Subject: Six-axis welding robot arms for the railway repair works

Good morning,

I buy for the state railway's repair works and the other public workshops in our framework contract. We need a floor-standing six-axis robot arm for arc welding wagon frames and bogies, about 150 a year. Today these long seams are welded by hand from staging.

The arm must carry 68 kg at the tool face, with the load's centre up to 150 mm ahead of it. The tool face must reach 2.25 m out from the turning axis and 3.1 m above the floor. We need 240 degrees of swing at 45 degrees a second, and a tool that can point 100 degrees away from the line of the forearm in any direction. It should return to a taught point within 0.5 mm either way, measured at the tool face.

Our cranes lift 2.5 t. The base, with its sockets, must stay within 1.4 m square and be held by M20 floor anchors. Tools are shared between works, so the tool face must follow ISO 9409-1-100-6-M8.

Control cabinets are tendered separately. They supply DC servo drives at 180 V and 140 V, 24 V DC and 115 V AC. The arm also carries our 115 V wire feeder and a 400 A torch.

The shops are indoors, with spatter and grinding dust, and work two shifts. Electrical boxes must meet IP54. If power fails, the arm must hold its position under load. No single fault may defeat a stop, and an axis that runs past its range must be brought to rest without damage.

Each works services its own machines, so our fitters must be able to unplug an arm from its cabinet and grease it with ordinary tools.

Kind regards,
Head of workshop procurement

## Design

**What 68 kg does at full stretch**

I start with the links. The shoulder stands 865 mm above the floor, directly over the turning axis. The upper arm is 1,118 mm and the forearm 1,397 mm to the wrist centre, with the tool face 154 mm beyond. With the upper arm leaning 60° and the forearm level, the tool face is 1,118 × sin 60° + 1,397 + 154 = 2,519 mm out. With the elbow at its upper limit, the wrist centre is 2,461 mm from the shoulder, so the tool face reaches 865 + 2,461 + 154 = 3,480 mm up.

At full reach the payload, with its centre 150 mm ahead, asks 68 × 9.81 × 2.669 = 1,780 Nm of the shoulder. With the arm's own weight I estimate 7,000 Nm, which has to be confirmed on weighed castings.

A reducer on the shoulder axis would need about 320:1 and an output near 9 kNm, and each arc minute of its play would move the tool face 0.73 mm. A ball-screw jack gets the same ratio from a long lever: 0.01 mm of play at the nut, on a 269 mm lever, becomes 0.09 mm. I take jacks at shoulder and elbow. Their price is a lever that changes with the pose, and screws that run backward under load.

Both screws are 40 mm with a 10 mm lead, and a 24:46 toothed belt turns the nut. The shoulder motor gives 34 Nm steadily, so the thrust is 34 × 46/24 × 2π/0.010 × 0.85 = 34.8 kN. At full forward lean that makes 34.8 × 269 = 9,360 Nm. Without its blower the motor gives 24 Nm and the joint 6,610 Nm, less than I need, so the blower stays.

The elbow motor gives 24 Nm and 24.6 kN. Its worst place is the top of its travel, where the lever is 141 mm and the torque 3,460 Nm. The payload takes 68 × 9.81 × 1.701 = 1,135 Nm of that, which leaves 2,325 Nm for the weight of forearm and wrist. That decides where the wrist motors go. Three geared motors weigh 40 kg; at the wrist they would add 40 × 9.81 × 1.397 = 550 Nm. I put them behind the elbow axis, where they help to balance the forearm.

**Holding, and stopping an overrun**

Each jack motor has a 60 Nm brake, which holds 60 × 46/24 × 2π/0.010 = 72 kN at the screw. But the belt lies between brake and nut: if it snaps, the arm falls. Before release each nut needs a power-off brake of its own that also closes when the belt snaps, tested to catch the falling arm; the jacks grow heavier. Past the outward end of travel a plate on the screw's tip lifts a thimble against a friction ring spring, rated 54 kN. Going in, the screws meet rubber or urethane. Under the spring's 54 kN the elbow's 16 mm cross pin sees 54,000 / (2 × 201) = 134 MPa in shear, so it is hardened. The extended elbow jack is 1,015 mm from trunnions to pins; even if all of that were bare screw, with a core of about 35 mm, it would buckle only near 150 kN.

Stop buttons and overtravel switches each break two chains. Each chain has its own forcibly guided relay on the brake board, and either one drops the drives and brakes.

**Turning on the floor**

The base motor gives 24 Nm through a 45:1 bevel gearbox and an 18:84 gear pair, 210:1 in all. That is 24 × 210 × 0.85 = 4,280 Nm at 1,800 / 210 = 8.6 rpm, or 51° a second. Motor and gearbox lie inside the base, which keeps the footprint small. A crossed-roller slewing ring takes the overturning moment. Twelve M12 bolts on a 365 mm circle clamp turret, ring and gear together; the worst carries 4 × 7,000 / (12 × 0.365) = 6.4 kN.

**A torch that points backward**

An oblique roll at 45° to both its neighbours would bend the tool only 90°. At 61° it bends it 122° in any direction, and all three roll axes meet in one point. A fork with a pitch joint could also do it, but it leaves a slot and cables open to spatter. Here the wrist is a closed ball with rotary seals and no motor or wire inside.

Three concentric shafts run down the forearm. The outer one turns the ball's rear half, the middle one the front half through one bevel pair, and the inner one the tool through two pairs. With its centre 150 mm ahead, the load asks 68 × 9.81 × 0.304 = 203 Nm. The oblique roll has 296 Nm. The first roll has 317 Nm, and may also hold up to 106 Nm of reaction from the middle shaft: 309 Nm together, which leaves only 8 Nm for the wrist's own weight.

**Iron, plate and bar at 150 a year**

Turret, upper arm, jack housings, elbow housing and forearm are hollow shapes with bored seats. At this number a sand pattern pays and a metal die does not. Cast iron gives stiffness and damping; the yoke and crosshead, which take the screw's pull, are ductile iron. The castings carry draft, and stock on their machined faces. The wrist halves are cast aluminium, because their weight hangs at the far end.

The base is welded from steel plate and square tube. Terminal boxes are laser-cut, folded and welded at the corners. The three long shafts are sawn from drawn tube; pins and flanges are turned. The bevel gears are milled, case hardened and ground. Motors, screws, bearings, seals, belts and the slewing ring are bought.

**Cables**

Power and feedback leave the front box separately, rise through the slewing ring and pass out forward through two ports in a web of the turret. They end in the long box on the upper arm. The shoulder motor's leads hang in loops that pay out as the arm leans. Four keyed sockets, a welding socket and two hose couplings at the rear let a fitter unplug the arm.

**Putting it together**

The base is welded and machined, then the drive goes in. The turret follows with its ring and gear. Through plugged ports in the deck the gearbox is pushed into mesh, tightened and dowelled. The upper arm is lowered over the turret and pinned; both jacks come assembled from the bench, and the shoulder motor's blower goes on later. The wrist, with its bearing and three shafts, slides into the forearm as one unit. The shoulder and elbow bearings, both jacks and both halves of the ball have grease nipples; on the near side the pivots' nipples lie under the cans. The resolver plates are dowelled on by themselves, so taking off a can does not lose the zero.

**Against the brief**

- Payload 68 kg, centre 150 mm ahead: to be tested. Shoulder and elbow depend on the arm's own weight, which is an estimate, and the first roll has only 8 Nm in hand; if the weighed wrist asks more, it needs a larger motor.
- Reach 2.25 m: met, 2,519 mm. Height 3.1 m: met, 3,480 mm.
- Swing 240° at 45° a second: met, 270° and 51° a second.
- Tool 100° off the forearm: met, 122° at the tool face. Near full bend the torch can touch the forearm's nose, so the control must limit it.
- Return within 0.5 mm: missed at the worst place. Backlash of 0.06 mm, with up to 0.03 mm more from run-out, at the large gear's 210 mm radius is 1.08 mm at full reach, or 0.54 mm either way, before the gearbox adds its own. Approaching each point from the same side should take most of it out, which is to be tested. The cabinets' tender must demand this, at the cost of some time per point.
- Mass under 2.5 t: not shown. The specified 2,268 kg leaves 232 kg for slings and the parts still missing; it must be added up with them and weighed.
- Base within 1.4 m square: met, 1,258 mm from front lid to sockets and about 1,175 mm across, hanging leads included.
- M20 anchors and ISO tool face: met, four 24.5 mm holes, and six M8 on a 100 mm circle.
- Cabinet supplies, feeder and torch: met at 180, 140, 24 and 115 V; the cabinets' tender must add 7 V at 10 kHz for the resolvers.
- IP54: gaskets and sealing glands are there; to be tested. Against spatter the elbow jack's rubber bellows needs a shield, not yet in the model.
- Two shifts: to be tested. At full steady thrust the 86 kN nut lasts (86 / 34.8)³ = 15 million turns, or about 270 hours at full speed. The real duty has to be worked out before release, and the screw enlarged if it asks more.
- Holding without power: met at the shoulder, 72 kN against 7,000 / 0.269 = 26 kN, and at the elbow, where the brake holds 72 kN and the motor lifts with 24.6 kN; the wrist's brakes have no torque specified yet, and are to be tested.
- Stop faults and overrun: two chains are provided, and end stops at base, shoulder and elbow; both to be tested. Missed at the jacks: one snapped belt defeats the stop. Missed at the wrist too: its brakes also sit behind belts, so before release each belt must become two side by side, either one tested to stop the load alone. A wrist brake that sticks open lets the load sink, so each motor there needs a second one. The rolls have no end stops either, so only the control keeps an overrun from winding up the torch's lead. Before release the lead's anchorage at the feeder needs a pull switch that opens both chains while enough slack is left to stop in, which has to be tested. The model still lacks the nut brakes, the doubled wrist belts and brakes, and this pull switch.
- Unplugging: met. Greasing: met except at the slewing ring and the crossed-roller bearing in the forearm's nose, which have no nipples; each needs one unless its maker confirms that its grease lasts for life.

Three more weak spots stay open. The long inner shaft winds up about 1.6° at full steady torque, which the control must correct. With the arm fully back and the elbow fully up, the drive case passes the shoulder jack's head by about 4 mm, to be checked on the first arm; the belts fill the case, so if the castings or the doubled belts use that up, the elbow's upper limit must come down, for which reach and height leave room. Fully forward and down, and swung well to one side, the forearm can reach the base's corner, and only the control prevents it; the cabinets need a monitored limit there that opens both chains.

design.py (build123d, millimetres) builds the pieces and their assembly, and ends with product, the parts list, where each made piece names the folder of its shop programs. Its other words: bodies: what moves as one, the first standing still; joins: how the copies of a body hold; joints: a tree, each at 0 in the pose drawn; loops: pins that close a linkage; couples: gears, screws, belts and cables; followers: pushed along until they touch; springs: their two ends; cables: drawn only; order: each copy with the way it comes from, and how far; show: about six seconds of the product at work; stands: false if it is held, hung or bolted down; mounted: what a wall, door or bench holds; yearly: how many are made in a year; spec: the ratings, loads, sizes and flows of such a product; drives: what moves each axis; tools: tool points with their payload; unit: two parts of one bought reducer or screw; tolerances: datums, sizes and fits that matter, by piece. Part 1 of 6:

FILE: design.py
import math
from collections import namedtuple
from functools import cache

from build123d import *


# ---------------------------------------------------------------- axes and pose
SHOULDER_Z, UPPER_ARM, FOREARM, TOOL_FACE = 865, 1118, 1397, 154
OBLIQUE = 61  # between the first and second roll, and between the second and third
SWING, LEAN, DROOP, ROLL_1, ROLL_2 = 5, 1, 14, 5, 21
BASE_SWEEP = 270
LEAN_BACK, LEAN_FORWARD = 27, 60  # of the upper arm from upright
ELBOW_DOWN, ELBOW_UP = 45, 66  # of the forearm from square to the upper arm

# ---------------------------------------------------------------- shop standards
DRAFT, STOCK = 1.5, 3  # of the castings; machining stock
EDGE, LEAD_IN = 0.5, 1  # broken edges; chamfers of seats
DRESSED = 0.4  # the edges of pieces too large to tumble are broken by hand, so far
PRESS, SLIP, LOOSE = 0.02, 0.03, 0.3  # added to the shaft; taken off it; taken off a large pilot
PUSH, NIP = 0.01, 0.05  # play of a ground pilot; by which a bearing ring stands proud of the face that its presser is screwed to
SNUG, TIGHT = 0.025, 0.045  # taken off an N7 seat, and off a P7 seat
SHRUNK, CLOSES = 0.04, 0.03  # taken off the bore of a hub that goes on warm; by which it closes the thin tube under it
POINT = 140  # of the drills
PITCH = {3: 0.5, 4: 0.7, 5: 0.8, 6: 1, 8: 1.25, 10: 1.5, 12: 1.75, 16: 2}
TAP_DRILL = {3: 2.5, 4: 3.3, 5: 4.2, 6: 5, 8: 6.8, 10: 8.5, 12: 10.2, 16: 14}
CLEAR = {3: 3.4, 4: 4.5, 5: 5.5, 6: 6.6, 8: 9, 10: 11, 12: 13.5, 16: 17.5}
HEAD = {3: 5.5, 4: 7, 5: 8.5, 6: 10, 8: 13, 10: 16, 12: 18, 16: 24}  # ISO 4762
SUNK_HEAD = {3: 6.72, 4: 8.96, 5: 11.2, 8: 17.92, 12: 26.88, 16: 33.6}  # ISO 10642
KEY_W, KEY_H, KEY_L, SHAFT_KEY_L = 10, 6, 22, 28  # DIN 6885, low form; the length in the two quills, and in the three wrist shafts
FLUTE_D, FLUTE_DEPTH, FLUTE_RUN_OUT, FLUTE_PLAY = 6, 1.5, 2, 0.2  # round-bottomed splines: the cutter, the depth under the pilot, the radius of the run-out; the play over their tips
BELT_PITCH, PITCH_LINE, BELT_BACK, BELT_W = 8, 0.7, 2.4, 21  # 8M toothed belts; the width of the jacks' belts
GROOVE_DEPTH, GROOVE_R, GROOVE_FLANK, GROOVE_TIP = 3.6, 2.6, 6, 0.8  # their pulleys: depth, root radius, flank angle, tip radius
TAKE_UP = 1  # each way, by which a motor slides in its seat to tighten its belt
WASHER = {8: (8.4, 16, 1.6), 16: (17, 30, 3)}  # ISO 7089
SHEET, SHEET_R, CORNER_GAP, WELD_GAP, CLINCH_HOLE = 2, 2, 0.5, 0.2, 5.4

# Bearings: bore, outside, width
TAPER_32012, BALL_6914, BALL_6208, ROLLER_3008, BALL_3207, BALL_6206 = (60, 95, 23), (70, 100, 16), (40, 80, 18), (40, 68, 21), (35, 72, 27), (30, 62, 16)
CROSSED_NECK, CROSSED_SPLIT = (80, 165, 22), (160, 186, 13)
HK3520, HK3516, HK5020, HK3020, HK2516, HK2016 = (35, 42, 20), (35, 42, 16), (50, 58, 20), (30, 37, 20), (25, 32, 16), (20, 26, 16)
PIVOT_SEAL, NECK_SEAL, SPLIT_SEAL, TOOL_SEAL = (60, 80, 8), (114, 126, 5), (170, 178, 4), (45, 55, 4)

X, Y, Z = Vector(1, 0, 0), Vector(0, 1, 0), Vector(0, 0, 1)
UPRIGHT = (Align.CENTER, Align.CENTER, Align.MIN)
CENTRE = ((0, 0),)
FLIP = Rot(180, 0, 0)
SIDES = (-1, 1)  # near, far


def sin(angle):
    return math.sin(math.radians(angle))


def cos(angle):
    return math.cos(math.radians(angle))


def tan(angle):
    return math.tan(math.radians(angle))


def circle(d, count, start=0):
    """Places on a bolt circle."""
    return [(d / 2 * cos(start + 360 * k / count), d / 2 * sin(start + 360 * k / count)) for k in range(count)]


def both(*places):
    """Places, and their mirror images across the first axis."""
    return [(u, side * v) for u, v in places for side in SIDES]


def level(z, way=1):
    return Plane((0, 0, z), X, Z * way)


def flank(y, side, x=0, z=0):
    """The plane at y on that side that looks outward; its first axis is X."""
    return Plane((x, side * y, z), X, Y * side)


def across(x, way=1, y=0, z=0):
    """The plane at x that looks along X; for way 1 its axes are Y and Z."""
    return Plane((x, y, z), Y * way, X * way)


# ---------------------------------------------------------------- sketches and plain features
def outline(corners, on=Plane.XY):
    """A face through corners (u, v) or (u, v, radius)."""
    points, arcs, ends = [Vector(c[0], c[1]) for c in corners], [], []
    for k, corner in enumerate(corners):
        here, r = points[k], corner[2] if len(corner) > 2 else 0
        back, ahead = (points[k - 1] - here).normalized(), (points[(k + 1) % len(points)] - here).normalized()
        half = back.get_angle(ahead) / 2
        ends.append((here + back * (r / tan(half)), here + ahead * (r / tan(half))))
        if r:
            arcs.append(Edge.make_three_point_arc(ends[-1][0], here + (back + ahead).normalized() * (r / sin(half) - r), ends[-1][1]))
    lines = [Edge.make_line(a[1], b[0]) for a, b in zip(ends, ends[1:] + ends[:1]) if (a[1] - b[0]).length > 1e-6]
    return on * Face(Wire(lines + arcs))


def oblong(u0, u1, v0, v1, r=0):
    return [(u0, v0, r), (u1, v0, r), (u1, v1, r), (u0, v1, r)]


def hull(r0, r1, apart, on=Plane.XY):
    """The face round two circles, at the origin and along the first axis."""
    s = (r0 - r1) / apart
    c = math.sqrt(1 - s * s)
    a, b, d, e = (r0 * s, r0 * c), (r0 * s, -r0 * c), (apart + r1 * s, -r1 * c), (apart + r1 * s, r1 * c)
    return on * Face(Wire([Edge.make_three_point_arc(a, (-r0, 0), b), Edge.make_line(b, d), Edge.make_three_point_arc(d, (apart + r1, 0), e), Edge.make_line(e, a)]))


def prism(corners, on, amount, taper=0, mode=Mode.ADD):
    extrude(outline(corners, on), amount, dir=on.z_dir, taper=taper, mode=mode)


def drafted(corners, on, amount, mode=Mode.ADD):
    """A prism to both sides of the parting plane, with draft."""
    for way in SIDES:
        extrude(outline(corners, on), amount, dir=on.z_dir * way, taper=DRAFT, mode=mode)


def turned(profile, on=Plane.XY, mode=Mode.ADD):
    """Revolves (radius, height) or (radius, height, fillet) about the plane's normal."""
    revolve(outline(profile, Plane(on.origin, on.x_dir, -on.y_dir)), Axis(on.origin, on.z_dir), mode=mode)


def rod(d, z0, z1, on=Plane.XY, at=CENTRE, mode=Mode.ADD):
    with Locations(*[on.location * Pos(u, v, min(z0, z1)) for u, v in at]):
        Cylinder(d / 2, abs(z1 - z0), align=UPRIGHT, mode=mode)


def block(x0, x1, y0, y1, z0, z1, mode=Mode.ADD):
    with Locations(((x0 + x1) / 2, (y0 + y1) / 2, (z0 + z1) / 2)):
        Box(abs(x1 - x0), abs(y1 - y0), abs(z1 - z0), mode=mode)


def crowned(d, z0, z1, slope=2 * DRAFT):
    """The profile of a round boss whose axis lies in the parting: both ends are cones, for draft."""
    rise = d / 2 * tan(slope)
    return [(0, z0 - rise), (d / 2, z0), (d / 2, z1), (0, z1 + rise)]


def blend(part, radius):
    """Fillets the inside corners that the last feature made."""
    fillet(part.edges(Select.NEW), radius)


def dress(part):
    """Breaks the edges round both ends of a plate or a sawn length."""
    ends = part.faces().sort_by(Axis.Z)
    chamfer(ends[0].edges() + ends[-1].edges(), DRESSED)


def stepped(z0, outside, inside=(), edge=EDGE):
    """The profile of a turned piece from z0: (diameter, up to z) outside and inside. Outer corners are chamfered."""
    def steps(rows):
        starts = [z0] + [z for _, z in rows[:-1]]
        return [Vector(d / 2, h) for (d, z), start in zip(rows, starts) for h in (start, z)]

    points, profile = steps(outside) + steps(inside or [(0, outside[-1][1])])[::-1], []
    for a, b, c in zip(points[-1:] + points[:-1], points, points[1:] + points[:1]):
        size = min(edge, (a - b).length / 2.5, (c - b).length / 2.5)
        convex = b.X > 0 and (b - a).cross(c - b).Z > 0 and size > 0.15
        profile += [b + (a - b).normalized() * size, b + (c - b).normalized() * size] if convex else [b]
    return [(p.X, p.Y) for p in profile]


def ramped(profile, run=EDGE):
    """Each step of a few tenths in the profile becomes a lead-in, so long, on its thinner side."""
    def moved(before, here, after):
        for step, along in ((before, after), (after, before)):
            if step[1] == here[1] and 0 < step[0] - here[0] < 0.35:
                return here[0], here[1] + math.copysign(run, along[1] - here[1])
        return here

    return [moved(*three) for three in zip(profile[-1:] + profile[:-1], profile, profile[1:] + profile[:1])]


def hexagon(flats):
    return circle(flats / cos(30), 6)


def keyway(bore, z0, z1, w=KEY_W, over=KEY_H / 2 + 0.2, count=1):
    """One on +X, or two that face each other."""
    block((1 - count) * (bore / 2 + over), bore / 2 + over, -w / 2, w / 2, z0, z1, Mode.SUBTRACT)


# ---------------------------------------------------------------- machined features
# Each lies on a plane whose normal points out of the metal. lift: metal above that plane; was: the hole that is there already.
Cut = namedtuple("Cut", "kind on d depth at lift was through lead size", defaults=(CENTRE, 0, 0, False, 0, None))


def drilled(on, d, depth, at=CENTRE, lift=0):
    return Cut("drill", on, d, depth, at, lift, through=True)


def tapped(on, thread, depth, at=CENTRE, through=False):
    return Cut("tap", on, thread, depth, at, through=through)


def reamed(on, d, depth, at=CENTRE, through=False, lift=0):
    return Cut("ream", on, d, depth, at, lift, through=through)


def pinned(on, d, depth, at=CENTRE, through=False, lift=0):
    """For a dowel that is driven in: cut with an undersize reamer."""
    return reamed(on, d - PRESS, depth, at, through, lift)


def sunk(on, thread, at=CENTRE):
    return Cut("sink", on, SUNK_HEAD[thread] + 0.2, SUNK_HEAD[thread] / 2 + 0.1, at)


def pocket(on, d, depth, at=CENTRE, lift=0, was=0):
    return Cut("pocket", on, d, depth, at, lift, was)


def seat(on, d, depth, at=CENTRE, lift=0, was=0, lead=LEAD_IN):
    """A close bore with its lead-in."""
    return Cut("seat", on, d, depth, at, lift, was, lead=lead)


def faced(on, d, lift, at=CENTRE, was=0):
    return Cut("face", on, d, 0, at, lift, was)


def flat(on, w, h, lift, at=CENTRE):
    return Cut("flat", on, 0, 0, at, lift, size=(w, h))


def spigot(on, d, depth, outer, lead=LEAD_IN):
    return Cut("spigot", on, d, depth, lead=lead, size=outer)


def keyseat(on, length=KEY_L):
    return Cut("keyseat", on, KEY_W, KEY_H / 2, size=length)


# The pilot centres the hub; the flutes beyond it only carry the torque.
Spline = namedtuple("Spline", "pilot count length")


def flute_places(spline):
    return circle(spline.pilot - 2 * FLUTE_DEPTH + FLUTE_D, spline.count)


def fluted(on, spline):
    return Cut("flute", on, FLUTE_D, spline.length + FLUTE_RUN_OUT + 0.5, flute_places(spline))


def spline_section(spline):
    """What the broach takes out of the hub."""
    with BuildSketch() as sketch:
        Circle((spline.pilot - FLUTE_PLAY) / 2)
        with Locations(*flute_places(spline)):
            Circle(FLUTE_D / 2, mode=Mode.SUBTRACT)
    return sketch.face()


def flats(on, across_flats, depth, outer):
    return Cut("hexagon", on, across_flats, depth, size=outer)


def ledge(on, from_axis, depth, outer):
    """A flat on the +X side of a shaft's end."""
    return Cut("ledge", on, from_axis, depth, size=outer)


def sunk_holes(z, thread, depth, at):
    return [drilled(level(z), CLEAR[thread], depth, at), sunk(level(z), thread, at)]


def greased(on, wall, at=CENTRE):
    """For a grease nipple."""
    return tapped(on, 6, wall, at, True)


def zero_mark(on, at=CENTRE):
    """One of two dots that meet across a seam when its axis stands at zero."""
    return Cut("mark", on, 2, 0.5, at)


def pilot(cut):
    """Diameter and full depth of the drill that goes before."""
    if cut.kind == "tap":
        return TAP_DRILL[cut.d], cut.depth + (0.5 if cut.through else math.ceil(3 * PITCH[cut.d]))
    return (round(cut.d - 0.2, 1), cut.depth + 1) if cut.kind == "ream" else (cut.d, cut.depth + 0.5)


def cutter(cut):
    """The room that one such feature takes out."""
    r, top = cut.d / 2, cut.lift + 0.01
    with BuildPart() as room:
        if cut.kind in ("tap", "ream") and not cut.through:
            d, depth = pilot(cut)
            full = cut.depth if cut.kind == "tap" else depth - 0.1
            turned([(0, top), (r, top), (r, -full), (d / 2, -full), (d / 2, -depth), (0, -depth - d / 2 / tan(POINT / 2))])
        elif cut.kind == "mark":
            depth = pilot(cut)[1]
            turned([(0, top), (r, top), (r, -depth), (0, -depth - r / tan(POINT / 2))])
        elif cut.kind == "ledge":
            block(cut.d, cut.size, -cut.size, cut.size, -cut.depth, 1)
        elif cut.kind == "sink":
            turned([(0, top), (r + top, top), (0, -r)])
        elif cut.kind == "seat" and cut.lead:
            turned([(0, top), (r + cut.lead + top, top), (r, -cut.lead), (r, -cut.depth), (0, -cut.depth)])
        elif cut.kind == "spigot":
            mouth = [(r - cut.lead - top, top), (r, -cut.lead)] if cut.lead else [(r, top)]
            turned([*mouth, (r, -cut.depth), (cut.size / 2, -cut.depth), (cut.size / 2, top)])
        elif cut.kind == "flat":
            Box(*cut.size, top, align=UPRIGHT)
        elif cut.kind == "keyseat":
            prism(oblong(-cut.size / 2, cut.size / 2, -r, r, r), level(-cut.depth), cut.depth + 1)
        elif cut.kind == "flute":
            turned([(0, top), (r, top), (r, -cut.depth, FLUTE_RUN_OUT), (0, -cut.depth)])
        elif cut.kind == "hexagon":
            rod(cut.size + 2, -cut.depth, 1)
            prism(hexagon(cut.d), level(-cut.depth), cut.depth + 1, mode=Mode.SUBTRACT)
        else:
            rod(cut.d, -cut.depth - 0.5 * cut.through, top)
    return room.part


def spots(cut, rise=0):
    """A place for each hole of a feature, such as its screws take."""
    return [cut.on.location * Pos(u, v, rise) for u, v in cut.at]


def machine(*cuts):
    for cut in cuts:
        room = cutter(cut)
        with Locations(*spots(cut)):
            add(room, mode=Mode.SUBTRACT)


def lathed(profile, *cuts):
    with BuildPart() as part:
        turned(profile)
        machine(*cuts)
    return part.part


# ---------------------------------------------------------------- teeth
def half_tooth(module, teeth, radius, pressure, backlash):
    """Half the angle, in degrees, of an involute tooth at that radius."""
    pitch_r = module * teeth / 2
    roll = math.degrees(math.acos(min(1, pitch_r * cos(pressure) / radius)))
    return math.degrees((math.pi * module / 2 - backlash) / (2 * pitch_r) + tan(pressure) - tan(roll)) - pressure + roll


def root_curve(module, teeth, backlash):
    """The fillet that the hob's rounded tip leaves: (radius, half the tooth's angle) from the root up to the involute."""
    pitch_r, tip_r = module * teeth / 2, 0.2 * module
    deep = 1.25 * module - tip_r
    aside, rows = math.pi * module / 4 + backlash / 2 - deep * tan(20) - tip_r / cos(20), []
    for normal in (90, 70, 50, 35, 26, 20):
        x, y = deep / tan(normal) + tip_r * cos(normal), pitch_r - deep - tip_r * sin(normal)
        rows.append((math.hypot(x, y), 180 / teeth - math.degrees(math.atan2(x, y) - (deep / tan(normal) - aside) / pitch_r)))
    return rows


def spur_face(module, teeth, backlash):
    """An involute gear's outline, with a tooth on +X."""
    root, tip, edges = root_curve(module, teeth, backlash), module * (teeth / 2 + 1), []
    radii = [root[-1][0] + (tip - root[-1][0]) * (n / 4) ** 1.5 for n in range(1, 5)]
    involute = root[-1:] + [(r, half_tooth(module, teeth, r, 20, backlash)) for r in radii]
    for k in range(teeth):
        def point(row, side, turn=0):
            angle = 360 * (k + turn) / teeth + side * row[1]
            return Vector(row[0] * cos(angle), row[0] * sin(angle))

        edges += [Edge.make_spline([point(row, side) for row in curve]) for side in SIDES for curve in (root, involute)]
        edges += [Edge.make_three_point_arc(*[point(involute[-1], side) for side in (-1, 0, 1)]), Edge.make_line(point(root[0], 1), point(root[0], -1, 1))]
    return Face(Wire(edges))


class Bevel(namedtuple("Bevel", "module teeth mate width")):
    """A straight bevel gear with 25 degree stub teeth and round roots. Its apex is the origin, its back toward +Z, and a gap lies on +X."""
    PRESSURE, ADDENDUM, DEDENDUM = 25, 0.8, 1.15
    # Off each tooth. The flanks are ground after hardening, true to their seats within 0.008, and lapped in pairs: shimmed in to 0.02, a pair runs free all round.
    # That leaves 0.06 of play each way at the tool flange's rim, and 0.5 at the torch's tip.
    BACKLASH = 0.01

    @property
    def cone(self):
        return math.degrees(math.atan2(sin(OBLIQUE), self.mate / self.teeth + cos(OBLIQUE)))

    @property
    def distance(self):
        return self.module * self.teeth / 2 / sin(self.cone)

    def corner(self, height, toe=False):
        """Radius and z of the point so many modules above the pitch cone, at the heel or the toe."""
        f, h = 1 - toe * self.width / self.distance, height * self.module
        return f * (self.distance * sin(self.cone) + h * cos(self.cone)), f * (self.distance * cos(self.cone) - h * sin(self.cone))

    def blank(self):
        """The rim's profile from the toe's root over the tips to the heel's root."""
        return [self.corner(-self.DEDENDUM, True), self.corner(self.ADDENDUM, True), self.corner(self.ADDENDUM), self.corner(-self.DEDENDUM)]

    def gap_flank(self, count):
        """One flank of a gap on the back cone, from the depth of its mate's tip up: (half width, height over the pitch line)."""
        teeth = self.teeth / cos(self.cone)
        pitch_r = self.module * teeth / 2
        radii = [pitch_r + self.module * (-self.ADDENDUM + (2 * self.ADDENDUM + 0.25) * k / (count - 1)) for k in range(count)]
        angles = [180 / teeth - half_tooth(self.module, teeth, r, self.PRESSURE, self.BACKLASH) for r in radii]
        return [(r * sin(a), r * cos(a) - pitch_r) for r, a in zip(radii, angles)]

    def gap_edges(self, f=1):
        """A gap's flank toward -Y, its root and its other flank, at that share of the way from the apex to the heel."""
        def point(w, h):
            radius, z = self.corner(h / self.module)
            return Vector(radius, w, z) * f

        near, far = [[point(side * w, h) for w, h in self.gap_flank(9)] for side in SIDES]
        return Edge.make_spline(near[::-1]), Edge.make_three_point_arc(near[0], point(0, -self.DEDENDUM * self.module), far[0]), Edge.make_spline(far)

    def gap(self):
        sections = [self.gap_edges(f) for f in (0.95 - self.width / self.distance, 1.05)]
        return Solid.make_loft([Wire([near, root, far, Edge.make_line(far @ 1, near @ 0)]) for near, root, far in sections], ruled=True)


def bevel_teeth(gear):
    gap = gear.gap()
    with PolarLocations(0, gear.teeth):
        add(gap, mode=Mode.SUBTRACT)


def pulley_d(teeth):
    """Outside diameter of an 8M pulley."""
    return teeth * BELT_PITCH / math.pi - 2 * PITCH_LINE


def groove_corners(teeth):
    """Half an 8M groove that lies on +X: the corner of its root and that of its tip, with their radii."""
    rim, root = pulley_d(teeth) / 2, GROOVE_R * tan(45 - GROOVE_FLANK / 2)
    tip = math.sqrt((rim + 0.1) ** 2 - (root + GROOVE_DEPTH * tan(GROOVE_FLANK)) ** 2)
    return (rim - GROOVE_DEPTH, root, GROOVE_R), (tip, root + (tip - rim + GROOVE_DEPTH) * tan(GROOVE_FLANK), GROOVE_TIP)


def pulley_teeth(teeth, length):
    """Trims a pulley's rim to its teeth."""
    half = groove_corners(teeth)
    groove = [(u, -v, r) for u, v, r in half[::-1]] + list(half)
    corners = [(u * c - v * s, u * s + v * c, r) for c, s in circle(2, teeth) for u, v, r in groove]
    prism(corners, level(-1), length + 2, mode=Mode.INTERSECT)


# ---------------------------------------------------------------- sheet metal
def strip(corners, t, r):
    """The section of a bent strip whose middle line runs through corners; r inside, unless a corner gives its own."""
    points, left, right = [Vector(c[0], c[1]) for c in corners], [], []
    for k, here in enumerate(points):
        a = (here - points[k - 1] if k else points[1] - here).normalized()
        b = (points[k + 1] - here if k < len(points) - 1 else a).normalized()
        out, turn = Z.cross(a + b) / (1 + a.dot(b)) * (t / 2), a.cross(b).Z
        inside = corners[k][2] if len(corners[k]) > 2 else r
        radii = (0, 0) if abs(turn) < 1e-6 else (inside, inside + t) if turn > 0 else (inside + t, inside)
        left.append(((here + out).X, (here + out).Y, radii[0]))
        right.append(((here - out).X, (here - out).Y, radii[1]))
    return right + left[::-1]


# A tray lies on z = 0, w along X and h along Y outside. walls: the height toward +X, +Y, -X and -Y (below 0: bent down).
# holes: (wall, along it, height, diameter), or (None, x, y, diameter) in the floor.
Tray = namedtuple("Tray", "w h walls holes")


def tray_wall(tray, wall):
    """The outer face of a wall: its second axis is Z."""
    way = (X, Y, -X, -Y)[wall]
    return Plane(way * (tray.h if wall % 2 else tray.w) / 2, Z.cross(way), way)


def wall_half(tray, wall):
    """Past its bend a wall runs on to its neighbour's inner edge. Each corner is welded tight, with its relief, and dressed; the beads are not drawn"""
    return (tray.w if wall % 2 else tray.h) / 2 - SHEET - WELD_GAP


def fold(tray):
    back = SHEET + SHEET_R
    block(back - tray.w / 2, tray.w / 2 - back, back - tray.h / 2, tray.h / 2 - back, 0, SHEET)
    for wall, height in enumerate(tray.walls):
        face, length = tray_wall(tray, wall), (tray.w if wall % 2 else tray.h) - 2 * (back + CORNER_GAP)
        section = strip([(-back - 1, SHEET / 2), (-SHEET / 2, SHEET / 2), (-SHEET / 2, height)], SHEET, SHEET_R)
        prism(section, Plane(face.origin + face.x_dir * length / 2, face.z_dir, -face.x_dir), length)
        prism(oblong(-wall_half(tray, wall), wall_half(tray, wall), back if height > 0 else -SHEET_R, height), face.offset(-SHEET), SHEET)
    for wall, u, v, d in tray.holes:
        rod(d, -SHEET - 1, 1, level(0, 1).offset(SHEET) if wall is None else tray_wall(tray, wall), [(u, v)], Mode.SUBTRACT)


# ================================================================ base
SKID, SKID_WALL, SKID_R = 76, 6, 10
FOOT_X, FOOT_Y, FOOT_T = (-350, 645), 570, 40
FOOT_TOP = SKID + FOOT_T
FOOT_NOTCH = (40, 60, 25)  # x, width, depth
ANCHOR_D, ANCHOR_X, ANCHOR_Y = 24.5, (FOOT_X[0] + SKID / 2, 540), (430, 210)  # M20 floor anchors, ahead of the box and in its rear opening
BOX_X, BOX_Y, BOX_WALL, BOX_BEND = (-280, 620), 530, 20, 40
DECK_UNDER, DECK_T, DECK_HOLE = 530, 25, 440
DECK_TOP, BOX_H = DECK_UNDER + DECK_T, DECK_UNDER - FOOT_TOP
OPENING_Y, RIB_T, RIB_RIM, RIB_WINDOWS = 260, 25, 70, ((-190, -45), (45, 300))  # the rear opening; two ribs with their windows
RIB_GAP = 1.5  # at each end, so that a rib drops in between the bent walls
SEAT_D, SEAT_PLATE, SEAT_T = 530, 32, 31.6
RING_Z, RING_D, RING_SPLIT, RING_BORE, RING_H, RING_STEP = DECK_TOP + SEAT_T, 545, 445, 320, 35, 5
TURRET_Z = 645
RING_SCREWS, TURRET_SCREWS = circle(495, 10, SWING), circle(365, 12, 15)
RING_DOWELS = circle(495, 2, SWING + 90)
BASE_MODULE, BULL_TEETH, PINION_TEETH, BASE_BACKLASH, BASE_RATIO = 5, 84, 18, 0.03, 45  # backlash off each gear: ground teeth and a ground pilot swing the pair's by 0.03 each way at most
BULL_Z, BULL_FACE, BULL_HUB, PILOT_H = 454, 65, 396, 5
BULL_H = RING_Z + RING_STEP - BULL_Z
PINION_X, PINION_Z, PINION_FACE, PINION_BORE, PINION_KEY = BASE_MODULE * (BULL_TEETH + PINION_TEETH) / 2, BULL_Z - 2, BULL_FACE + 3, 45, (14, 3.8)
REDUCER_HALF, REDUCER_WIDE, REDUCER_FACE, BASE_MOTOR_Z = 100, 210, 85, 250  # the motor on that face ends 15 short of the front wall
REDUCER_FEET, REDUCER_DOWELS, DECK_PORT = both((PINION_X - 55, REDUCER_WIDE), (PINION_X + 75, REDUCER_WIDE)), both((PINION_X + 10, REDUCER_WIDE)), 36  # a plugged port over each takes driver and reamer
STOP_R, STOP_D, STOP_L, STOP_COLLAR, STOP_SPIGOT = 300, 40, 80, (80, 12), (60, 18)
POST_OUTLINE, POST_H, BUFFER_D, BUFFER_H = [(-24, 0), (24, 0), (24, 6), (-19, 76), (-31, 76)], 70, 50, 40  # a wedge between the slewing ring and the deck's edge
POST_ANGLE, SWITCH_ANGLE, SWITCH_R, SWITCH_FOOT, SWITCH_PITCH = BASE_SWEEP / 2 + 13.5, BASE_SWEEP / 2 + 2, 357.5, 28, 32  # past the sweep the switch trips first, then the pin meets the buffer
GLAND_HOLE, SWITCH_GLANDS = 20, both((205, 225))

BASE_BOX_Z, BASE_BOX_SCREWS = 388, both((-190, 200), (100, 200))  # height from the box's middle, y
FITTING_D, FITTING_HOLE, CONDUIT_D = 48, 48.5, 36
CORES_D, SIGNAL_D, MOTOR_LEAD_D, LEAD_D, LOOM_D = 24, 20, 18, 8, 12  # the power cores in the conduits, the screened feedback trunk, a main motor's lead, the thin leads, and two layers of stripped cores
# A sealing cable gland: its thread, its size across flats and the cable that it grips
Gland = namedtuple("Gland", "thread flats cable")
POWER_GLAND, FEEDBACK_GLAND, TRUNK_GLAND, MOTOR_GLAND = Gland(40, 46, 26), Gland(40, 46, 22), Gland(32, 36, SIGNAL_D), Gland(32, 36, MOTOR_LEAD_D)
GLAND_PLAY = 0.5
# The cable ways through the box's floor and the front wall: height, y, the hole in the box and that in the wall
BASE_BOX_CABLES = {"power trunk": (-20, -150, FITTING_HOLE, 90), "feedback trunk": (-115, -150, TRUNK_GLAND.thread + GLAND_PLAY, 60),
                   "power": (-58, 215, POWER_GLAND.thread + GLAND_PLAY, 60), "feedback": (22, 170, FEEDBACK_GLAND.thread + GLAND_PLAY, 60), "control": (-58, 125, TRUNK_GLAND.thread + GLAND_PLAY, 50),
                   "motor": (BASE_MOTOR_Z - BASE_BOX_Z, 205, MOTOR_GLAND.thread + GLAND_PLAY, 50), "resolver": (BASE_MOTOR_Z - BASE_BOX_Z, 135, GLAND_HOLE, 32)}
BOARD, BOARD_HOLES, BOARD_UP, STANDOFF_D, STANDOFF_H = (320, 110, 1.6), both(*[(75 * k, 50) for k in range(-2, 3)]), 150, 4.2, 8
FUSE_PEGS = [(-138.75, y) for y in (27, 14)]
# The board's plugs. In one row the supply, and each axis's ready contact and release button. In the other the stop buttons, the arm's and the base's two overtravel switches,
# the back-off key, reset, the contactors and the six brakes.
PLUG_ROW, SUPPLY_X, CHAIN_X, RESET_X, CONTACTOR_X, CHANNELS_X = 40, -150, [25 * k - 150 for k in range(5)], -24, -2, [24 * k + 15 for k in range(6)]
# Each box has three terminal strips, kept apart: armatures; brakes, blower and stop chain
STRIP_WAYS, STUD_D, STRIP_STUDS, BASE_STRIPS, ARM_STRIPS = (12, 48, 96), 4, [(-80, 0), (80, 0)], [(-20, y) for y in (-60, 0, 60)], [(x, 0) for x in (215, -215, 0)]
EARTH_D, BASE_EARTH, ARM_EARTH = 6, (-150, -60), (108, 0)
LID_LAP, LID_PLAY, LID_SCREW_IN = 24, 0.5, 10
GASKET_W, GASKET_T, GASKET_SQUEEZE = 12, 6, 2  # foam in each lid, into which the box's rim presses: IP54


def stud_holes(strips, earth):
    return [(None, x + u, y + v, STUD_D) for x, y in strips for u, v in STRIP_STUDS] + [(None, *earth, EARTH_D)]


BASE_BOX_DEPTH, BASE_LID_SCREWS = 86, [(wall, u) for wall in (1, 3) for u in (-200, 200)]
BASE_BOX = Tray(472, 514, [BASE_BOX_DEPTH] * 4, [(None, *at, CLEAR[8]) for at in BASE_BOX_SCREWS] + [(None, *hole[:3]) for hole in BASE_BOX_CABLES.values()]
               + [(None, BOARD_UP - v, u, STANDOFF_D) for u, v in BOARD_HOLES] + [(None, *at, GLAND_HOLE) for at in SWITCH_GLANDS] + stud_holes(BASE_STRIPS, BASE_EARTH)
               + [(*at, BASE_BOX_DEPTH - LID_SCREW_IN, CLINCH_HOLE) for at in BASE_LID_SCREWS])
HOOD_LIP, HOOD_TOP, HOOD_SCREWS_Y, HOOD_SCREW_UP = 36, 228, 285, 22
SOCKETS_Y, WELDING_Y, COUPLINGS_Y, SOCKET_Z = (-200, -120, -40, 40), 205, (105, 142), 60  # power, feedback, control and feeder; welding current; gas and wire
COUPLING_D = 20
HOOD = Tray(230, 620, [108, 108, SHEET - HOOD_LIP, 108], [(0, y, SOCKET_Z, FITTING_HOLE) for y in (*SOCKETS_Y, WELDING_Y)] + [(0, y, SOCKET_Z, COUPLING_D + 0.5) for y in COUPLINGS_Y]
            + [(2, side * HOOD_SCREWS_Y, -HOOD_SCREW_UP, CLEAR[8]) for side in SIDES])
GUARD_Z, GUARD_H, GUARD_EAR, GUARD_PEAK, GUARD_R, GUARD_SCREWS_Z = 268, 140, 310, 110, 560, (25, 115)


def make_long_skid():
    return skid(FOOT_X[1] - FOOT_X[0])


CROSS_SKID = 2 * (FOOT_Y - SKID)
CROSS_SKID_CUTS = [drilled(Plane((0, SKID / 2, CROSS_SKID / 2), Z, Y), ANCHOR_D, SKID, [(side * y, 0) for side in SIDES for y in ANCHOR_Y])]


def make_cross_skid():
    return skid(CROSS_SKID, *CROSS_SKID_CUTS)


def skid(length, *cuts):
    with BuildPart() as part:
        with BuildSketch():
            RectangleRounded(SKID, SKID, SKID_R)
            RectangleRounded(SKID - 2 * SKID_WALL, SKID - 2 * SKID_WALL, SKID_R - SKID_WALL, mode=Mode.SUBTRACT)
        extrude(amount=length)
        dress(part)
        machine(*cuts)
    return part.part


def foot_outline():
    x, w, deep = FOOT_NOTCH
    near = [(FOOT_X[0], -FOOT_Y, 10), (x - w / 2, -FOOT_Y), (x - w / 2, deep - FOOT_Y, 10), (x + w / 2, deep - FOOT_Y, 10), (x + w / 2, -FOOT_Y), (FOOT_X[1], -FOOT_Y, 10)]
    return outline(near + [(u, -v, *r) for u, v, *r in near[::-1]])


REDUCER_TAPS, ANCHOR_HOLES = tapped(level(FOOT_T), 16, FOOT_T, REDUCER_FEET, True), drilled(level(FOOT_T), ANCHOR_D, FOOT_T, both(*zip(ANCHOR_X, ANCHOR_Y)))
REDUCER_DOWEL_HOLES = pinned(level(FOOT_T), 16, FOOT_T, REDUCER_DOWELS, True)  # drilled and reamed through the reducer's foot once the pinion's backlash is set


def make_foot_plate():
    with BuildPart() as part:
        extrude(foot_outline(), FOOT_T, dir=Z)
        dress(part)
        machine(ANCHOR_HOLES, REDUCER_TAPS, REDUCER_DOWEL_HOLES)
    return part.part


def wall_line(side):
    x0, x1, y = BOX_X[0] + BOX_WALL / 2, BOX_X[1] - BOX_WALL / 2, side * (BOX_Y - BOX_WALL / 2)
    return [(x0, 0), (x0, y), (x1, y), (x1, side * OPENING_Y)]


def wall_cuts(side):
    front = [(-v, BASE_BOX_Z - FOOT_TOP + up) for up, v in BASE_BOX_SCREWS if v * side > 0]
    rear = [(side * HOOD_SCREWS_Y, z - FOOT_TOP) for z in (HOOD_TOP + HOOD_SCREW_UP, *[GUARD_Z + up for up in GUARD_SCREWS_Z])]
    return [tapped(across(BOX_X[0], -1), 8, BOX_WALL, front, True), tapped(across(BOX_X[1]), 8, BOX_WALL, rear, True)]


def wall_ports(side):
    """The cable ways in the front wall: y, z and diameter."""
    return [(v, BASE_BOX_Z - FOOT_TOP + up, d) for up, v, _, d in BASE_BOX_CABLES.values() if v * side > 0]


def base_wall(side):
    with BuildPart() as part:
        prism(strip(wall_line(side), BOX_WALL, BOX_BEND), Plane.XY, BOX_H)
        for y, z, d in wall_ports(side):
            rod(d, -1, BOX_WALL + 1, across(BOX_X[0]), [(y, z)], Mode.SUBTRACT)
        machine(*wall_cuts(side))
    return part.part


def make_near_wall():
    return base_wall(-1)


def make_far_wall():
    return base_wall(1)


def make_base_rib():
    with BuildPart() as part:
        prism(oblong(BOX_X[0] + BOX_WALL + RIB_GAP, BOX_X[1] - BOX_WALL - RIB_GAP, 0, BOX_H), Plane.XY, RIB_T)
        for window in RIB_WINDOWS:
            prism(oblong(*window, RIB_RIM, BOX_H - 2 * RIB_RIM, 40), Plane.XY, RIB_T, mode=Mode.SUBTRACT)
    return part.part


SWITCH_PLACES = [Rot(0, 0, side * SWITCH_ANGLE) * Pos(SWITCH_R, 0, 0) for side in SIDES]
SWITCH_SCREWS = both((-SWITCH_FOOT / 2, SWITCH_PITCH / 2))
SWITCH_HOLES = [tapped(Plane(place * Pos(0, 0, DECK_T)), 5, 14, SWITCH_SCREWS) for place in SWITCH_PLACES]


def deck_outline():
    with BuildSketch() as sketch:
        add(outline(oblong(*BOX_X, -BOX_Y, BOX_Y, BOX_BEND + BOX_WALL)))
        Circle(DECK_HOLE / 2, mode=Mode.SUBTRACT)
        with Locations(*REDUCER_FEET, *REDUCER_DOWELS):
            Circle(DECK_PORT / 2, mode=Mode.SUBTRACT)
    return sketch.face()


def make_deck():
    with BuildPart() as part:
        extrude(deck_outline(), DECK_T, dir=Z)
        dress(part)
        machine(*SWITCH_HOLES)
    return part.part


RING_HOLES, RING_DOWEL_HOLES = tapped(level(SEAT_T), 12, 23, RING_SCREWS), pinned(level(SEAT_T), 12, 20, RING_DOWELS)


def make_ring_seat():
    with BuildPart() as part:
        rod(SEAT_D, 0, SEAT_T)
        rod(DECK_HOLE, 0, SEAT_T, mode=Mode.SUBTRACT)
        machine(RING_HOLES, RING_DOWEL_HOLES)
    return part.part


BUFFER_HOLE = tapped(flank(0, -1, z=POST_H / 2), 10, 22)


def make_stop_post():
    with BuildPart() as part:
        prism(POST_OUTLINE, Plane.XY, POST_H)
        machine(BUFFER_HOLE)
    return part.part


BULL_TIP, BULL_BORE, BULL_BEAD = BASE_MODULE * (BULL_TEETH + 2), RING_BORE - 24, 16  # the bead in the bore takes the clamps
BULL_HOLES = drilled(level(0, -1), CLEAR[12], BULL_H, TURRET_SCREWS)
BULL_CUTS = [faced(level(0, -1), BULL_TIP + 16, STOCK, was=BULL_BORE - 4), spigot(level(0, -1), BULL_TIP, BULL_FACE + 2, BULL_TIP + 13, 0), BULL_HOLES,
             faced(level(BULL_H + PILOT_H), BULL_HUB + 8, STOCK, was=BULL_BORE - 4), spigot(level(BULL_H + PILOT_H), RING_BORE - PUSH, PILOT_H, BULL_HUB + 8)]


def bull_casting():
    top, lean, rim, bore = BULL_H + PILOT_H + STOCK, tan(DRAFT), BULL_TIP / 2 + STOCK + 1, BULL_BORE / 2
    with BuildPart() as part:
        turned([(bore + 0.5, -STOCK), (rim - 0.5, -STOCK), (rim, BULL_BEAD), (rim - 1, BULL_FACE), (BULL_HUB / 2, BULL_FACE, 4), (BULL_HUB / 2 - (top - BULL_FACE) * lean, top),
                (bore + top * lean, top), (bore, BULL_BEAD + 7, 3), (bore - 13, BULL_BEAD + 6), (bore - 13.3, BULL_BEAD), (bore - 13, BULL_BEAD - 6), (bore, BULL_BEAD - 7, 3)])
    return part.part


def make_bull_gear():
    with BuildPart() as part:
        add(bull_casting())
        machine(*[cut for cut in BULL_CUTS if cut.d != BULL_TIP])
        extrude(level(-1) * spur_face(BASE_MODULE, BULL_TEETH, BASE_BACKLASH), 2 * BULL_H, dir=Z, mode=Mode.INTERSECT)
    return part.part


GEAR_GUARD, GEAR_GUARD_SCREWS = (OPENING_Y - 4, FOOT_TOP + 3, DECK_UNDER - 3), both((180, 55), (325, 55))  # half its width, bottom, top; z and y
GUARD_CABLES, CABLE_GROMMET, TRUNK_GROMMET = [(y, 195) for y in (225, 175, 125)], (27, 36, 42), (64, 74, 86)  # y and z; bore, hole and flange
NOZZLE_Z = PINION_Z + PINION_FACE / 2  # through the guard the pinion's teeth are greased


def make_gear_guard():
    half, z0, z1 = GEAR_GUARD
    with BuildPart() as part:
        prism(oblong(-half, half, z0, z1, 6), Plane.XY, SHEET)
        rod(CLEAR[8], 0, SHEET, at=[(y, z) for z, y in GEAR_GUARD_SCREWS], mode=Mode.SUBTRACT)
        rod(CABLE_GROMMET[1], 0, SHEET, at=GUARD_CABLES, mode=Mode.SUBTRACT)
        rod(CLEAR[6], 0, SHEET, at=[(0, NOZZLE_Z)], mode=Mode.SUBTRACT)
    return part.part


def pinion_blank(stock=0):
    return stepped(0, [(BASE_MODULE * (PINION_TEETH + 2), PINION_FACE)], [(PINION_BORE - 2 * stock, PINION_FACE)], LEAD_IN)


def make_base_pinion():
    with BuildPart() as part:
        turned(pinion_blank())
        extrude(spur_face(BASE_MODULE, PINION_TEETH, BASE_BACKLASH), PINION_FACE, dir=Z, mode=Mode.INTERSECT)
        keyway(PINION_BORE, 0, PINION_FACE, *PINION_KEY)
    return part.part


def lid_for(box, screws):
    """The lid lies on the box's rim, upside down."""
    wider = 2 * (SHEET + LID_PLAY)
    return Tray(box.w + wider, box.h + wider, [LID_LAP + SHEET] * 4, [(wall, u, LID_RISE + LID_SCREW_IN, CLEAR[4]) for wall, u in screws])


LID_RISE = SHEET + GASKET_T - GASKET_SQUEEZE  # the lid's outer face above the box's rim
BASE_LID = lid_for(BASE_BOX, BASE_LID_SCREWS)


def folded(tray):
    with BuildPart() as part:
        fold(tray)
    return part.part


def make_base_box():
    return folded(BASE_BOX)


def make_base_lid():
    return folded(BASE_LID)


def make_connector_hood():
    with BuildPart() as part:
        fold(HOOD)
        levels = part.edges().group_by(Axis.Z)
        chamfer([edge for edge in levels[0] + levels[-1] if edge.length > 2 * SHEET], DRESSED)
    return part.part


GUARD_LINE = [(SHEET / 2, -GUARD_EAR), (SHEET / 2, -OPENING_Y), (GUARD_PEAK, 0, GUARD_R), (SHEET / 2, OPENING_Y), (SHEET / 2, GUARD_EAR)]
GUARD_HOLES = drilled(across(SHEET), CLEAR[8], SHEET, [(side * HOOD_SCREWS_Y, z) for side in SIDES for z in GUARD_SCREWS_Z])


def make_cable_guard():
    with BuildPart() as part:
        prism(strip(GUARD_LINE, SHEET, SHEET_R), Plane.XY, GUARD_H)
        dress(part)
        machine(GUARD_HOLES)
    return part.part


def make_brake_board():  # frees each brake while both stop chains are closed and reset and that axis's drive holds, or while its release button is held
    with BuildPart() as part:
        prism(oblong(-BOARD[0] / 2, BOARD[0] / 2, -BOARD[1] / 2, BOARD[1] / 2), Plane.XY, BOARD[2])
        rod(3.2, 0, BOARD[2], at=BOARD_HOLES, mode=Mode.SUBTRACT)
        rod(2.7, 0, BOARD[2], at=FUSE_PEGS, mode=Mode.SUBTRACT)
    return part.part


# ================================================================ pivots, the same at shoulder and elbow
CHEEK_Y, CHEEK_X, CHEEK_WALL, CHEEK_EDGE = (165, 265), 100, 20, 16
PAD_Y, PAD_D, HUB_Y = 268, 190, 160
PIN_FLOOR, PIN_SEAT_Y, PIN_HEAD, PIN_SCREWS, RESOLVER_SHAFT = 125, 180, (76, 12), circle(38, 4, 45), 10
PIVOT_SHIM = (60, 75, 1)  # chosen at assembly to preload the pair of bearings
PIN_SHANK = PIN_SEAT_Y + TAPER_32012[2] + PIVOT_SHIM[2] - PIN_FLOOR
PIN_L, PIN_STUB = PIN_SHANK + PIN_HEAD[1], 23
CAN_SCREWS, CAN_D, CAN_END, CAN_WALL, CAN_FLANGE, DISC_T = circle(170, 6), 144, 458, 6, 12, 5
RESOLVER_D, RESOLVER_PILOT, RESOLVER_SCREWS, RESOLVER_FLAT = 64, 30, circle(48, 3), 4
CUP_SEAT, DISC_PILOT, DISC_SCREWS, DISC_DOWEL, DISC_NIPPLE = TAPER_32012[1] - TIGHT, 5, circle(170, 2, 30), circle(170, 1, 90), [(0, 40)]
ARM_END, NEEDLE_DEPTH, LUG_FACE, PIN_PLAY = 160, 22, 257, 0.2  # of the jacks' trunnions
TRUNNION_WASHER = (24, 42, 1.5)  # takes the thrust of each pin's end
YOKE_FACE, YOKE_FLOOR = 138, 73
EAR_FACE = ARM_END - NEEDLE_DEPTH + YOKE_FACE - YOKE_FLOOR
TRUNNION_FLANGE, TRUNNION_SCREWS = (72, 8), circle(54, 3, 90)


def pin_socket(side, z=0):
    """Where a pivot pin sits in the turret or the elbow housing."""
    return [seat(flank(HUB_Y - 4, side, z=z), TAPER_32012[0], HUB_Y - 4 - PIN_FLOOR), tapped(flank(PIN_FLOOR, side, z=z), 10, 24, PIN_SCREWS)]


def trunnion_seat(on, through, lift):
    """Where a trunnion pin sits in a lug."""
    return [pocket(on, TRUNNION_FLANGE[0] + 4, 0, lift=lift), seat(on, HK3520[0], through), tapped(on, 6, 14, TRUNNION_SCREWS)]


PIVOT_PIN = stepped(0, [(TAPER_32012[0] - SLIP, PIN_SEAT_Y - PIN_FLOOR), (TAPER_32012[0] + PRESS, PIN_SHANK), (PIN_HEAD[0], PIN_L), (RESOLVER_SHAFT, PIN_L + PIN_STUB)], edge=LEAD_IN)
PIN_HOLES, PIN_FLAT = drilled(level(PIN_L), CLEAR[10], PIN_L, PIN_SCREWS), ledge(level(PIN_L + PIN_STUB), RESOLVER_FLAT, 12, RESOLVER_SHAFT)


def make_pivot_pin():
    return lathed(PIVOT_PIN, PIN_HOLES, PIN_FLAT)


LONG_PIN, SHORT_PIN = LUG_FACE - (ARM_END - NEEDLE_DEPTH) - PIN_PLAY, YOKE_FACE - YOKE_FLOOR - PIN_PLAY
TRUNNION_HOLES = drilled(level(TRUNNION_FLANGE[1]), CLEAR[6], TRUNNION_FLANGE[1], TRUNNION_SCREWS)


def trunnion_profile(length, stock=0):
    return stepped(-length, [(HK3520[0] - SLIP + 2 * stock, 0), TRUNNION_FLANGE], edge=LEAD_IN)


def make_long_trunnion():
    return lathed(trunnion_profile(LONG_PIN), TRUNNION_HOLES)


def make_short_trunnion():
    return lathed(trunnion_profile(SHORT_PIN), TRUNNION_HOLES)


DISC_NIPPLE_HOLE = greased(level(DISC_T), DISC_T + DISC_PILOT, DISC_NIPPLE)
CAP_NIPPLE_HOLE = greased(level(DISC_T), DISC_T, DISC_NIPPLE)
# The resolver's plate is centred in the bearing's bore, dowelled and screwed on by itself, so it keeps its zero when the can comes off.
PILOT_R, RESOLVER_R = (CUP_SEAT - SLIP) / 2, RESOLVER_PILOT / 2
RESOLVER_PLATE = [(RESOLVER_R + EDGE, -DISC_PILOT), (PILOT_R - EDGE, -DISC_PILOT), (PILOT_R, EDGE - DISC_PILOT), (PILOT_R, 0), (PAD_D / 2, 0), (PAD_D / 2, DISC_T), (RESOLVER_R, DISC_T), (RESOLVER_R, EDGE - DISC_PILOT)]
RESOLVER_PLATE_CUTS = [drilled(level(DISC_T), CLEAR[6], DISC_T, CAN_SCREWS), drilled(level(DISC_T), CLEAR[4], DISC_T + DISC_PILOT, RESOLVER_SCREWS),
                       *sunk_holes(DISC_T, 5, DISC_T, DISC_SCREWS), reamed(level(DISC_T), 8, DISC_T, DISC_DOWEL, True), DISC_NIPPLE_HOLE]


def pivot_cap_outline():
    with BuildSketch() as sketch:
        Circle(PAD_D / 2)
        with Locations(*CAN_SCREWS):
            Circle(CLEAR[6] / 2, mode=Mode.SUBTRACT)
    return sketch.face()


def make_pivot_cap():  # on the far side
    with BuildPart() as part:
        extrude(pivot_cap_outline(), DISC_T, dir=Z)
        machine(CAP_NIPPLE_HOLE)
    return part.part


def make_resolver_plate():
    return lathed(RESOLVER_PLATE, *RESOLVER_PLATE_CUTS)


CAN_L = CAN_END - PAD_Y - DISC_T
CAN_HOLES = drilled(level(0, -1), CLEAR[6], CAN_FLANGE, CAN_SCREWS)
CAN_CABLES = drilled(Plane((0, 0, 0), Z, X).offset(CAN_D / 2 + 2), 13, 12, [(50, 0), (100, 0)], 3)  # to the resolver, and to its overtravel switch
CAN_SEAT_D, CAN_SEAT_STOCK = 158, 2  # from that diameter out, the flange's back is turned for the screws' heads
CAN_CUTS = [faced(level(0, -1), PAD_D + 16, 2 * STOCK), spigot(level(CAN_FLANGE + STOCK), CAN_SEAT_D, STOCK, PAD_D + 16, 0), CAN_HOLES]


def can_outside():
    back = CAN_FLANGE + CAN_SEAT_STOCK
    return lathed([(0, -STOCK), (PAD_D / 2, -STOCK), (PAD_D / 2 - 0.4, back, 4), (CAN_D / 2 + CAN_L * tan(1.1), back, 3), (CAN_D / 2, CAN_L, 8), (0, CAN_L)])


def can_core(past=10):
    mouth = CAN_D / 2 - CAN_WALL + CAN_L * tan(1.1)
    return lathed([(0, -past), (mouth - past / 10, -past), (mouth, -STOCK), (CAN_D / 2 - CAN_WALL, CAN_L - CAN_WALL, 5), (0, CAN_L - CAN_WALL)])


def make_pivot_can():
    with BuildPart() as part:
        add(can_outside())
        add(can_core(), mode=Mode.SUBTRACT)
        machine(*CAN_CUTS, CAN_CABLES)
    return part.part


# ================================================================ turret; z = 0 is its underside
PIVOT_H = SHOULDER_Z - TURRET_Z
TURRET_D, TURRET_FLANGE, DRUM_D, DRUM_H, DRUM_RIM, TURRET_HOLE = 464, 30, 400, 60, 30, 220
TURRET_WALL = 20  # round the cores of its two sides

STAND_Y, STAND_R, STAND_FOOT, WEB_Y, WEB_H, WEB_T = (100, 164), 85, (-178, 185), 50, 175, 94
EAR_Y, EAR_TAIL, EAR_BOSS = (156, 222), 412, 55
SHOULDER_JACK = (310, 385)  # its trunnions
DOG_PAD, DOG_W, DOG_H, DOG_L, DOG_Z, DOG_SINK = 250, 56, 40, 66, 16, 11
DOG_SCREWS = [(side * 16, 0) for side in SIDES]
TURRET_UNDER = level(0, -1)
TURRET_TAPS = tapped(TURRET_UNDER, 12, 33, TURRET_SCREWS)
BORE_COVER_D, BORE_COVER_SCREWS = 300, circle(270, 4, 45)
# The trunks leave the plane in which the elbow jack's tail swings: up through the cover beside it, and forward through two ports in the near web
TRUNK_WAY, TRUNK_Y, TRUNK_PORTS = (40, -50), -79, [(86, 42), (132, 26)]  # x and y in the cover; y in the web; height and diameter for the conduit and for the feedback trunk
TRUNK_PORT_CUTS = [seat(across(STAND_FOOT[0], -1, TRUNK_Y, z), d, WEB_T, lead=0) for z, d in TRUNK_PORTS]
BORE_COVER_TAPS = tapped(level(-PILOT_H, -1), 6, 14, BORE_COVER_SCREWS)
DOG_FACE = flank(DOG_PAD, -1, z=DOG_Z + DOG_H / 2)
STOP_SEAT = Plane((STOP_R, 0, 2 - PILOT_H), X, -Z)
STOP_HOLES = sunk_holes(TURRET_FLANGE, 16, TURRET_FLANGE - STOP_SEAT.origin.Z - STOP_SPIGOT[1], [(STOP_R, 0)])
EAR_SEATS = [flank(EAR_FACE, side, *SHOULDER_JACK) for side in SIDES]
TURRET_CUTS = [spigot(level(-PILOT_H, -1), RING_BORE - LOOSE, PILOT_H, TURRET_D + 20, 1.5)._replace(lift=4), TURRET_TAPS,
               pocket(STOP_SEAT, STOP_COLLAR[0] + 2, 0, lift=2), seat(STOP_SEAT, STOP_SPIGOT[0], STOP_SPIGOT[1] + 0.5), *STOP_HOLES, BORE_COVER_TAPS,
               drilled(TURRET_UNDER, 21, TURRET_FLANGE, [circle(495, 10)[k] for k in (-1, 0, 1)], PILOT_H),  # for the driver of the ring's screws
               flat(DOG_FACE, DOG_W + 16, 2 * DOG_H + 20, STOCK + 2), tapped(DOG_FACE, 10, 22, DOG_SCREWS),
               *[cut for side in SIDES for cut in (pocket(flank(HUB_Y - 4, side, z=PIVOT_H), 76, 0, lift=6), *pin_socket(side, PIVOT_H))],
               *[cut for on in EAR_SEATS for cut in trunnion_seat(on, EAR_FACE - EAR_Y[0], 14)], *TRUNK_PORT_CUTS]


def standing(corners, y0, y1, edge):
    """A wall between y0 and y1 whose side faces lean in as it rises, with its upper edges rounded."""
    low, high = corners[0][1], max(c[1] for c in corners) + 50
    lean = (high - low) * tan(1.1)
    with BuildPart() as wall:
        prism(corners, Plane.XZ.offset(-y1), y1 - y0)
        prism([(y0, low), (y1, low), (y1 - lean, high), (y0 + lean, high)], across(-500), 1000, mode=Mode.INTERSECT)
        sides = wall.faces().sort_by(SortBy.AREA)[-2:]
        fillet([e for face in sides for e in face.edges() if e.center().Z > low + 1], edge)
    return wall.part


@cache
def turret_outside():
    low, (jx, jz) = -PILOT_H, SHOULDER_JACK
    front, rear = STAND_FOOT
    stand = standing([(front - 4, low), (front, DRUM_H, 30), (-STAND_R + 31, PIVOT_H + STAND_R, STAND_R), (STAND_R - 31, PIVOT_H + STAND_R, STAND_R), (rear - 8, DRUM_H + 30, 30), (rear, low)], *STAND_Y, 8)
    ear = standing([(-40, low), (-30, DRUM_H + 15, 15), (80, PIVOT_H - 110, 60), (122, PIVOT_H, 80), (165, PIVOT_H + 75, 40), (jx - 80, PIVOT_H + 85, 20), (jx - 45, jz + EAR_BOSS, 50),
                    (jx + 45, jz + EAR_BOSS, 50), (EAR_TAIL - 6, PIVOT_H + 30, 200), (EAR_TAIL, low)], *EAR_Y, 8)
    web = standing([(front + 2, low), (front + 6, DRUM_H, 30), (-118, WEB_H, 10), (-92, WEB_H, 10), (front + WEB_T, low)], WEB_Y, STAND_Y[0] + 20, 6)
    with BuildPart() as part:
        turned([(TURRET_HOLE / 2, low), (TURRET_D / 2, low), (TURRET_D / 2 - 1, TURRET_FLANGE, 4), (DRUM_D / 2 + 4, TURRET_FLANGE, 6), (DRUM_D / 2, DRUM_H - 2, 6), (DRUM_D / 2 - DRUM_RIM, DRUM_H - 2, 6),
                (DRUM_D / 2 - DRUM_RIM - 2, TURRET_FLANGE, 6), (TURRET_HOLE / 2 + 2, TURRET_FLANGE, 6)])
        prism(oblong(DRUM_D / 2 - 20, EAR_TAIL - 3, -EAR_Y[0] - 20, EAR_Y[0] + 20), level(low), TURRET_FLANGE - low, DRAFT)
        prism(oblong(-DOG_W / 2 - 4, DOG_W / 2 + 4, -DOG_PAD - STOCK - 1, -DRUM_D / 2 + 10, 5), level(low), DOG_Z + DOG_H - low, DRAFT)
        for wall in (stand, ear, web):
            add([wall, wall.mirror(Plane.XZ)])
    return part.part


@cache
def turret_cores(past=20):
    """The hollow in each side, with two prints that stand down through the flange."""
    wall, floor = TURRET_WALL, TURRET_FLANGE + 4
    (s0, s1), (e0, e1) = [(y0 + wall, y1 - wall) for y0, y1 in (STAND_Y, EAR_Y)]
    rooms = [([(-156, floor, 8), (160, floor, 8), (152, 96, 20), (108, 166, 12), (-92, 166, 12), (-150, 66, 20)], s0, s1),
             ([(-14, floor, 6), (-14, 56, 6), (92, 92, 20), (113, 152, 3), (150, 94, 20), (158, floor, 6)], s0 + 2, e1 - 2),
             (oblong(140, EAR_TAIL - wall - 4, floor, 200, 10), e0, e1),
             ([(-154, floor, 6), (-150, 62, 10), (-114, 140, 3), (-106, 140, 3), (-104, floor, 6)], WEB_Y + wall, s1 - 2)]
    with BuildPart() as side:
        for corners, y0, y1 in rooms:
            prism(corners, Plane.XZ.offset(-y1), y1 - y0)
        for x0, x1, y0, y1 in ((-50, 50, s0, s1), (240, 370, e0, e1)):
            prism(oblong(x0, x1, y0, y1, 8), level(-past), floor + past + 1)
    with BuildPart() as part:
        add([side.part, side.part.mirror(Plane.XZ)])
    return part.part


def make_turret():
    with BuildPart() as part:
        add(turret_outside())
        add(turret_cores(), mode=Mode.SUBTRACT)
        machine(*TURRET_CUTS)
    return part.part


STOP_PIN = [(r, z, 4) if (r, z) == (STOP_D / 2, -STOP_COLLAR[1]) else (r, z)  # with a fillet under the collar
            for r, z in stepped(-STOP_L, [(STOP_D, -STOP_COLLAR[1]), (STOP_COLLAR[0], 0), (STOP_SPIGOT[0] - SLIP, STOP_SPIGOT[1])], edge=LEAD_IN)]
STOP_TAP = tapped(level(STOP_SPIGOT[1]), 16, 28)


def make_stop_pin():  # bears the 90 kN of an overrun at full speed and reach
    return lathed(STOP_PIN, STOP_TAP)


def make_bore_cover():  # keeps hands and dirt from the base gears
    with BuildPart() as part:
        rod(BORE_COVER_D, 0, SHEET)
        rod(TRUNK_GROMMET[1], 0, SHEET, at=[TRUNK_WAY], mode=Mode.SUBTRACT)
        rod(CLEAR[6], 0, SHEET, at=BORE_COVER_SCREWS, mode=Mode.SUBTRACT)
    return part.part


DOG_HOLES = drilled(level(DOG_L), CLEAR[10], DOG_L, DOG_SCREWS)
DOG_CUTS = [DOG_HOLES, pocket(level(DOG_L), 18, DOG_SINK, DOG_SCREWS)]


def make_index_block():  # a dial gauge on the deck is set against it to zero the base axis
    with BuildPart() as part:
        Box(DOG_W, DOG_H, DOG_L, align=UPRIGHT)
        machine(*DOG_CUTS)
    return part.part


# ================================================================ upper arm; the shoulder is its origin, the elbow on +Z
ELBOW_JACK, SHOULDER_PIN = (-170, 315), (185, 620)  # in the front lugs and the rear lugs
LUG_HALF, LUG_Y = 56, (167, 263)
CROSS_TOP = [(0, 777), (42, 780, 8), (0, 850), (-60, 847, 10), (-60, 780, 10)]
CROSS_LOW = [(0, 104), (60, 107, 12), (60, 162, 12), (0, 165), (-50, 162, 12), (-50, 107, 12)]
CROSS_ROOMS = [[(-45, 795, 6), (-10, 795, 6), (-24, 832, 6), (-45, 832, 6)], oblong(-32, 42, 121, 148, 8)]
SADDLE_Y, SADDLE_X, SADDLE_SLOPE, SADDLE_PRINT = 120, 11, 20, (56, 885)  # cored out of the upper member's back, for the forearm's tail when the elbow overruns; its print's x and z
CROSS_BAR_Z, CROSS_BAR_D = 735, 50
WINDOWS_Z, WINDOW_D, PIVOT_BOSS, LUG_BOSS, CORED_D, CUP_CORE = (260, 560, 860), 80, 124, 54, 70, 87  # core windows and the cheeks' hollow
BOX_PADS_Z, BOX_PAD, BOX_SCREW_X = (410, 710), (136, 44), 48
EYE_X, EYE_Y, EYE_T, EYE_PAD_Z, EYE_SCREWS_Z = -116, 215, 40, (820, 1010), (850, 930)
SWITCH_BOX_Z, SWITCH_BOX_X = 132, 58
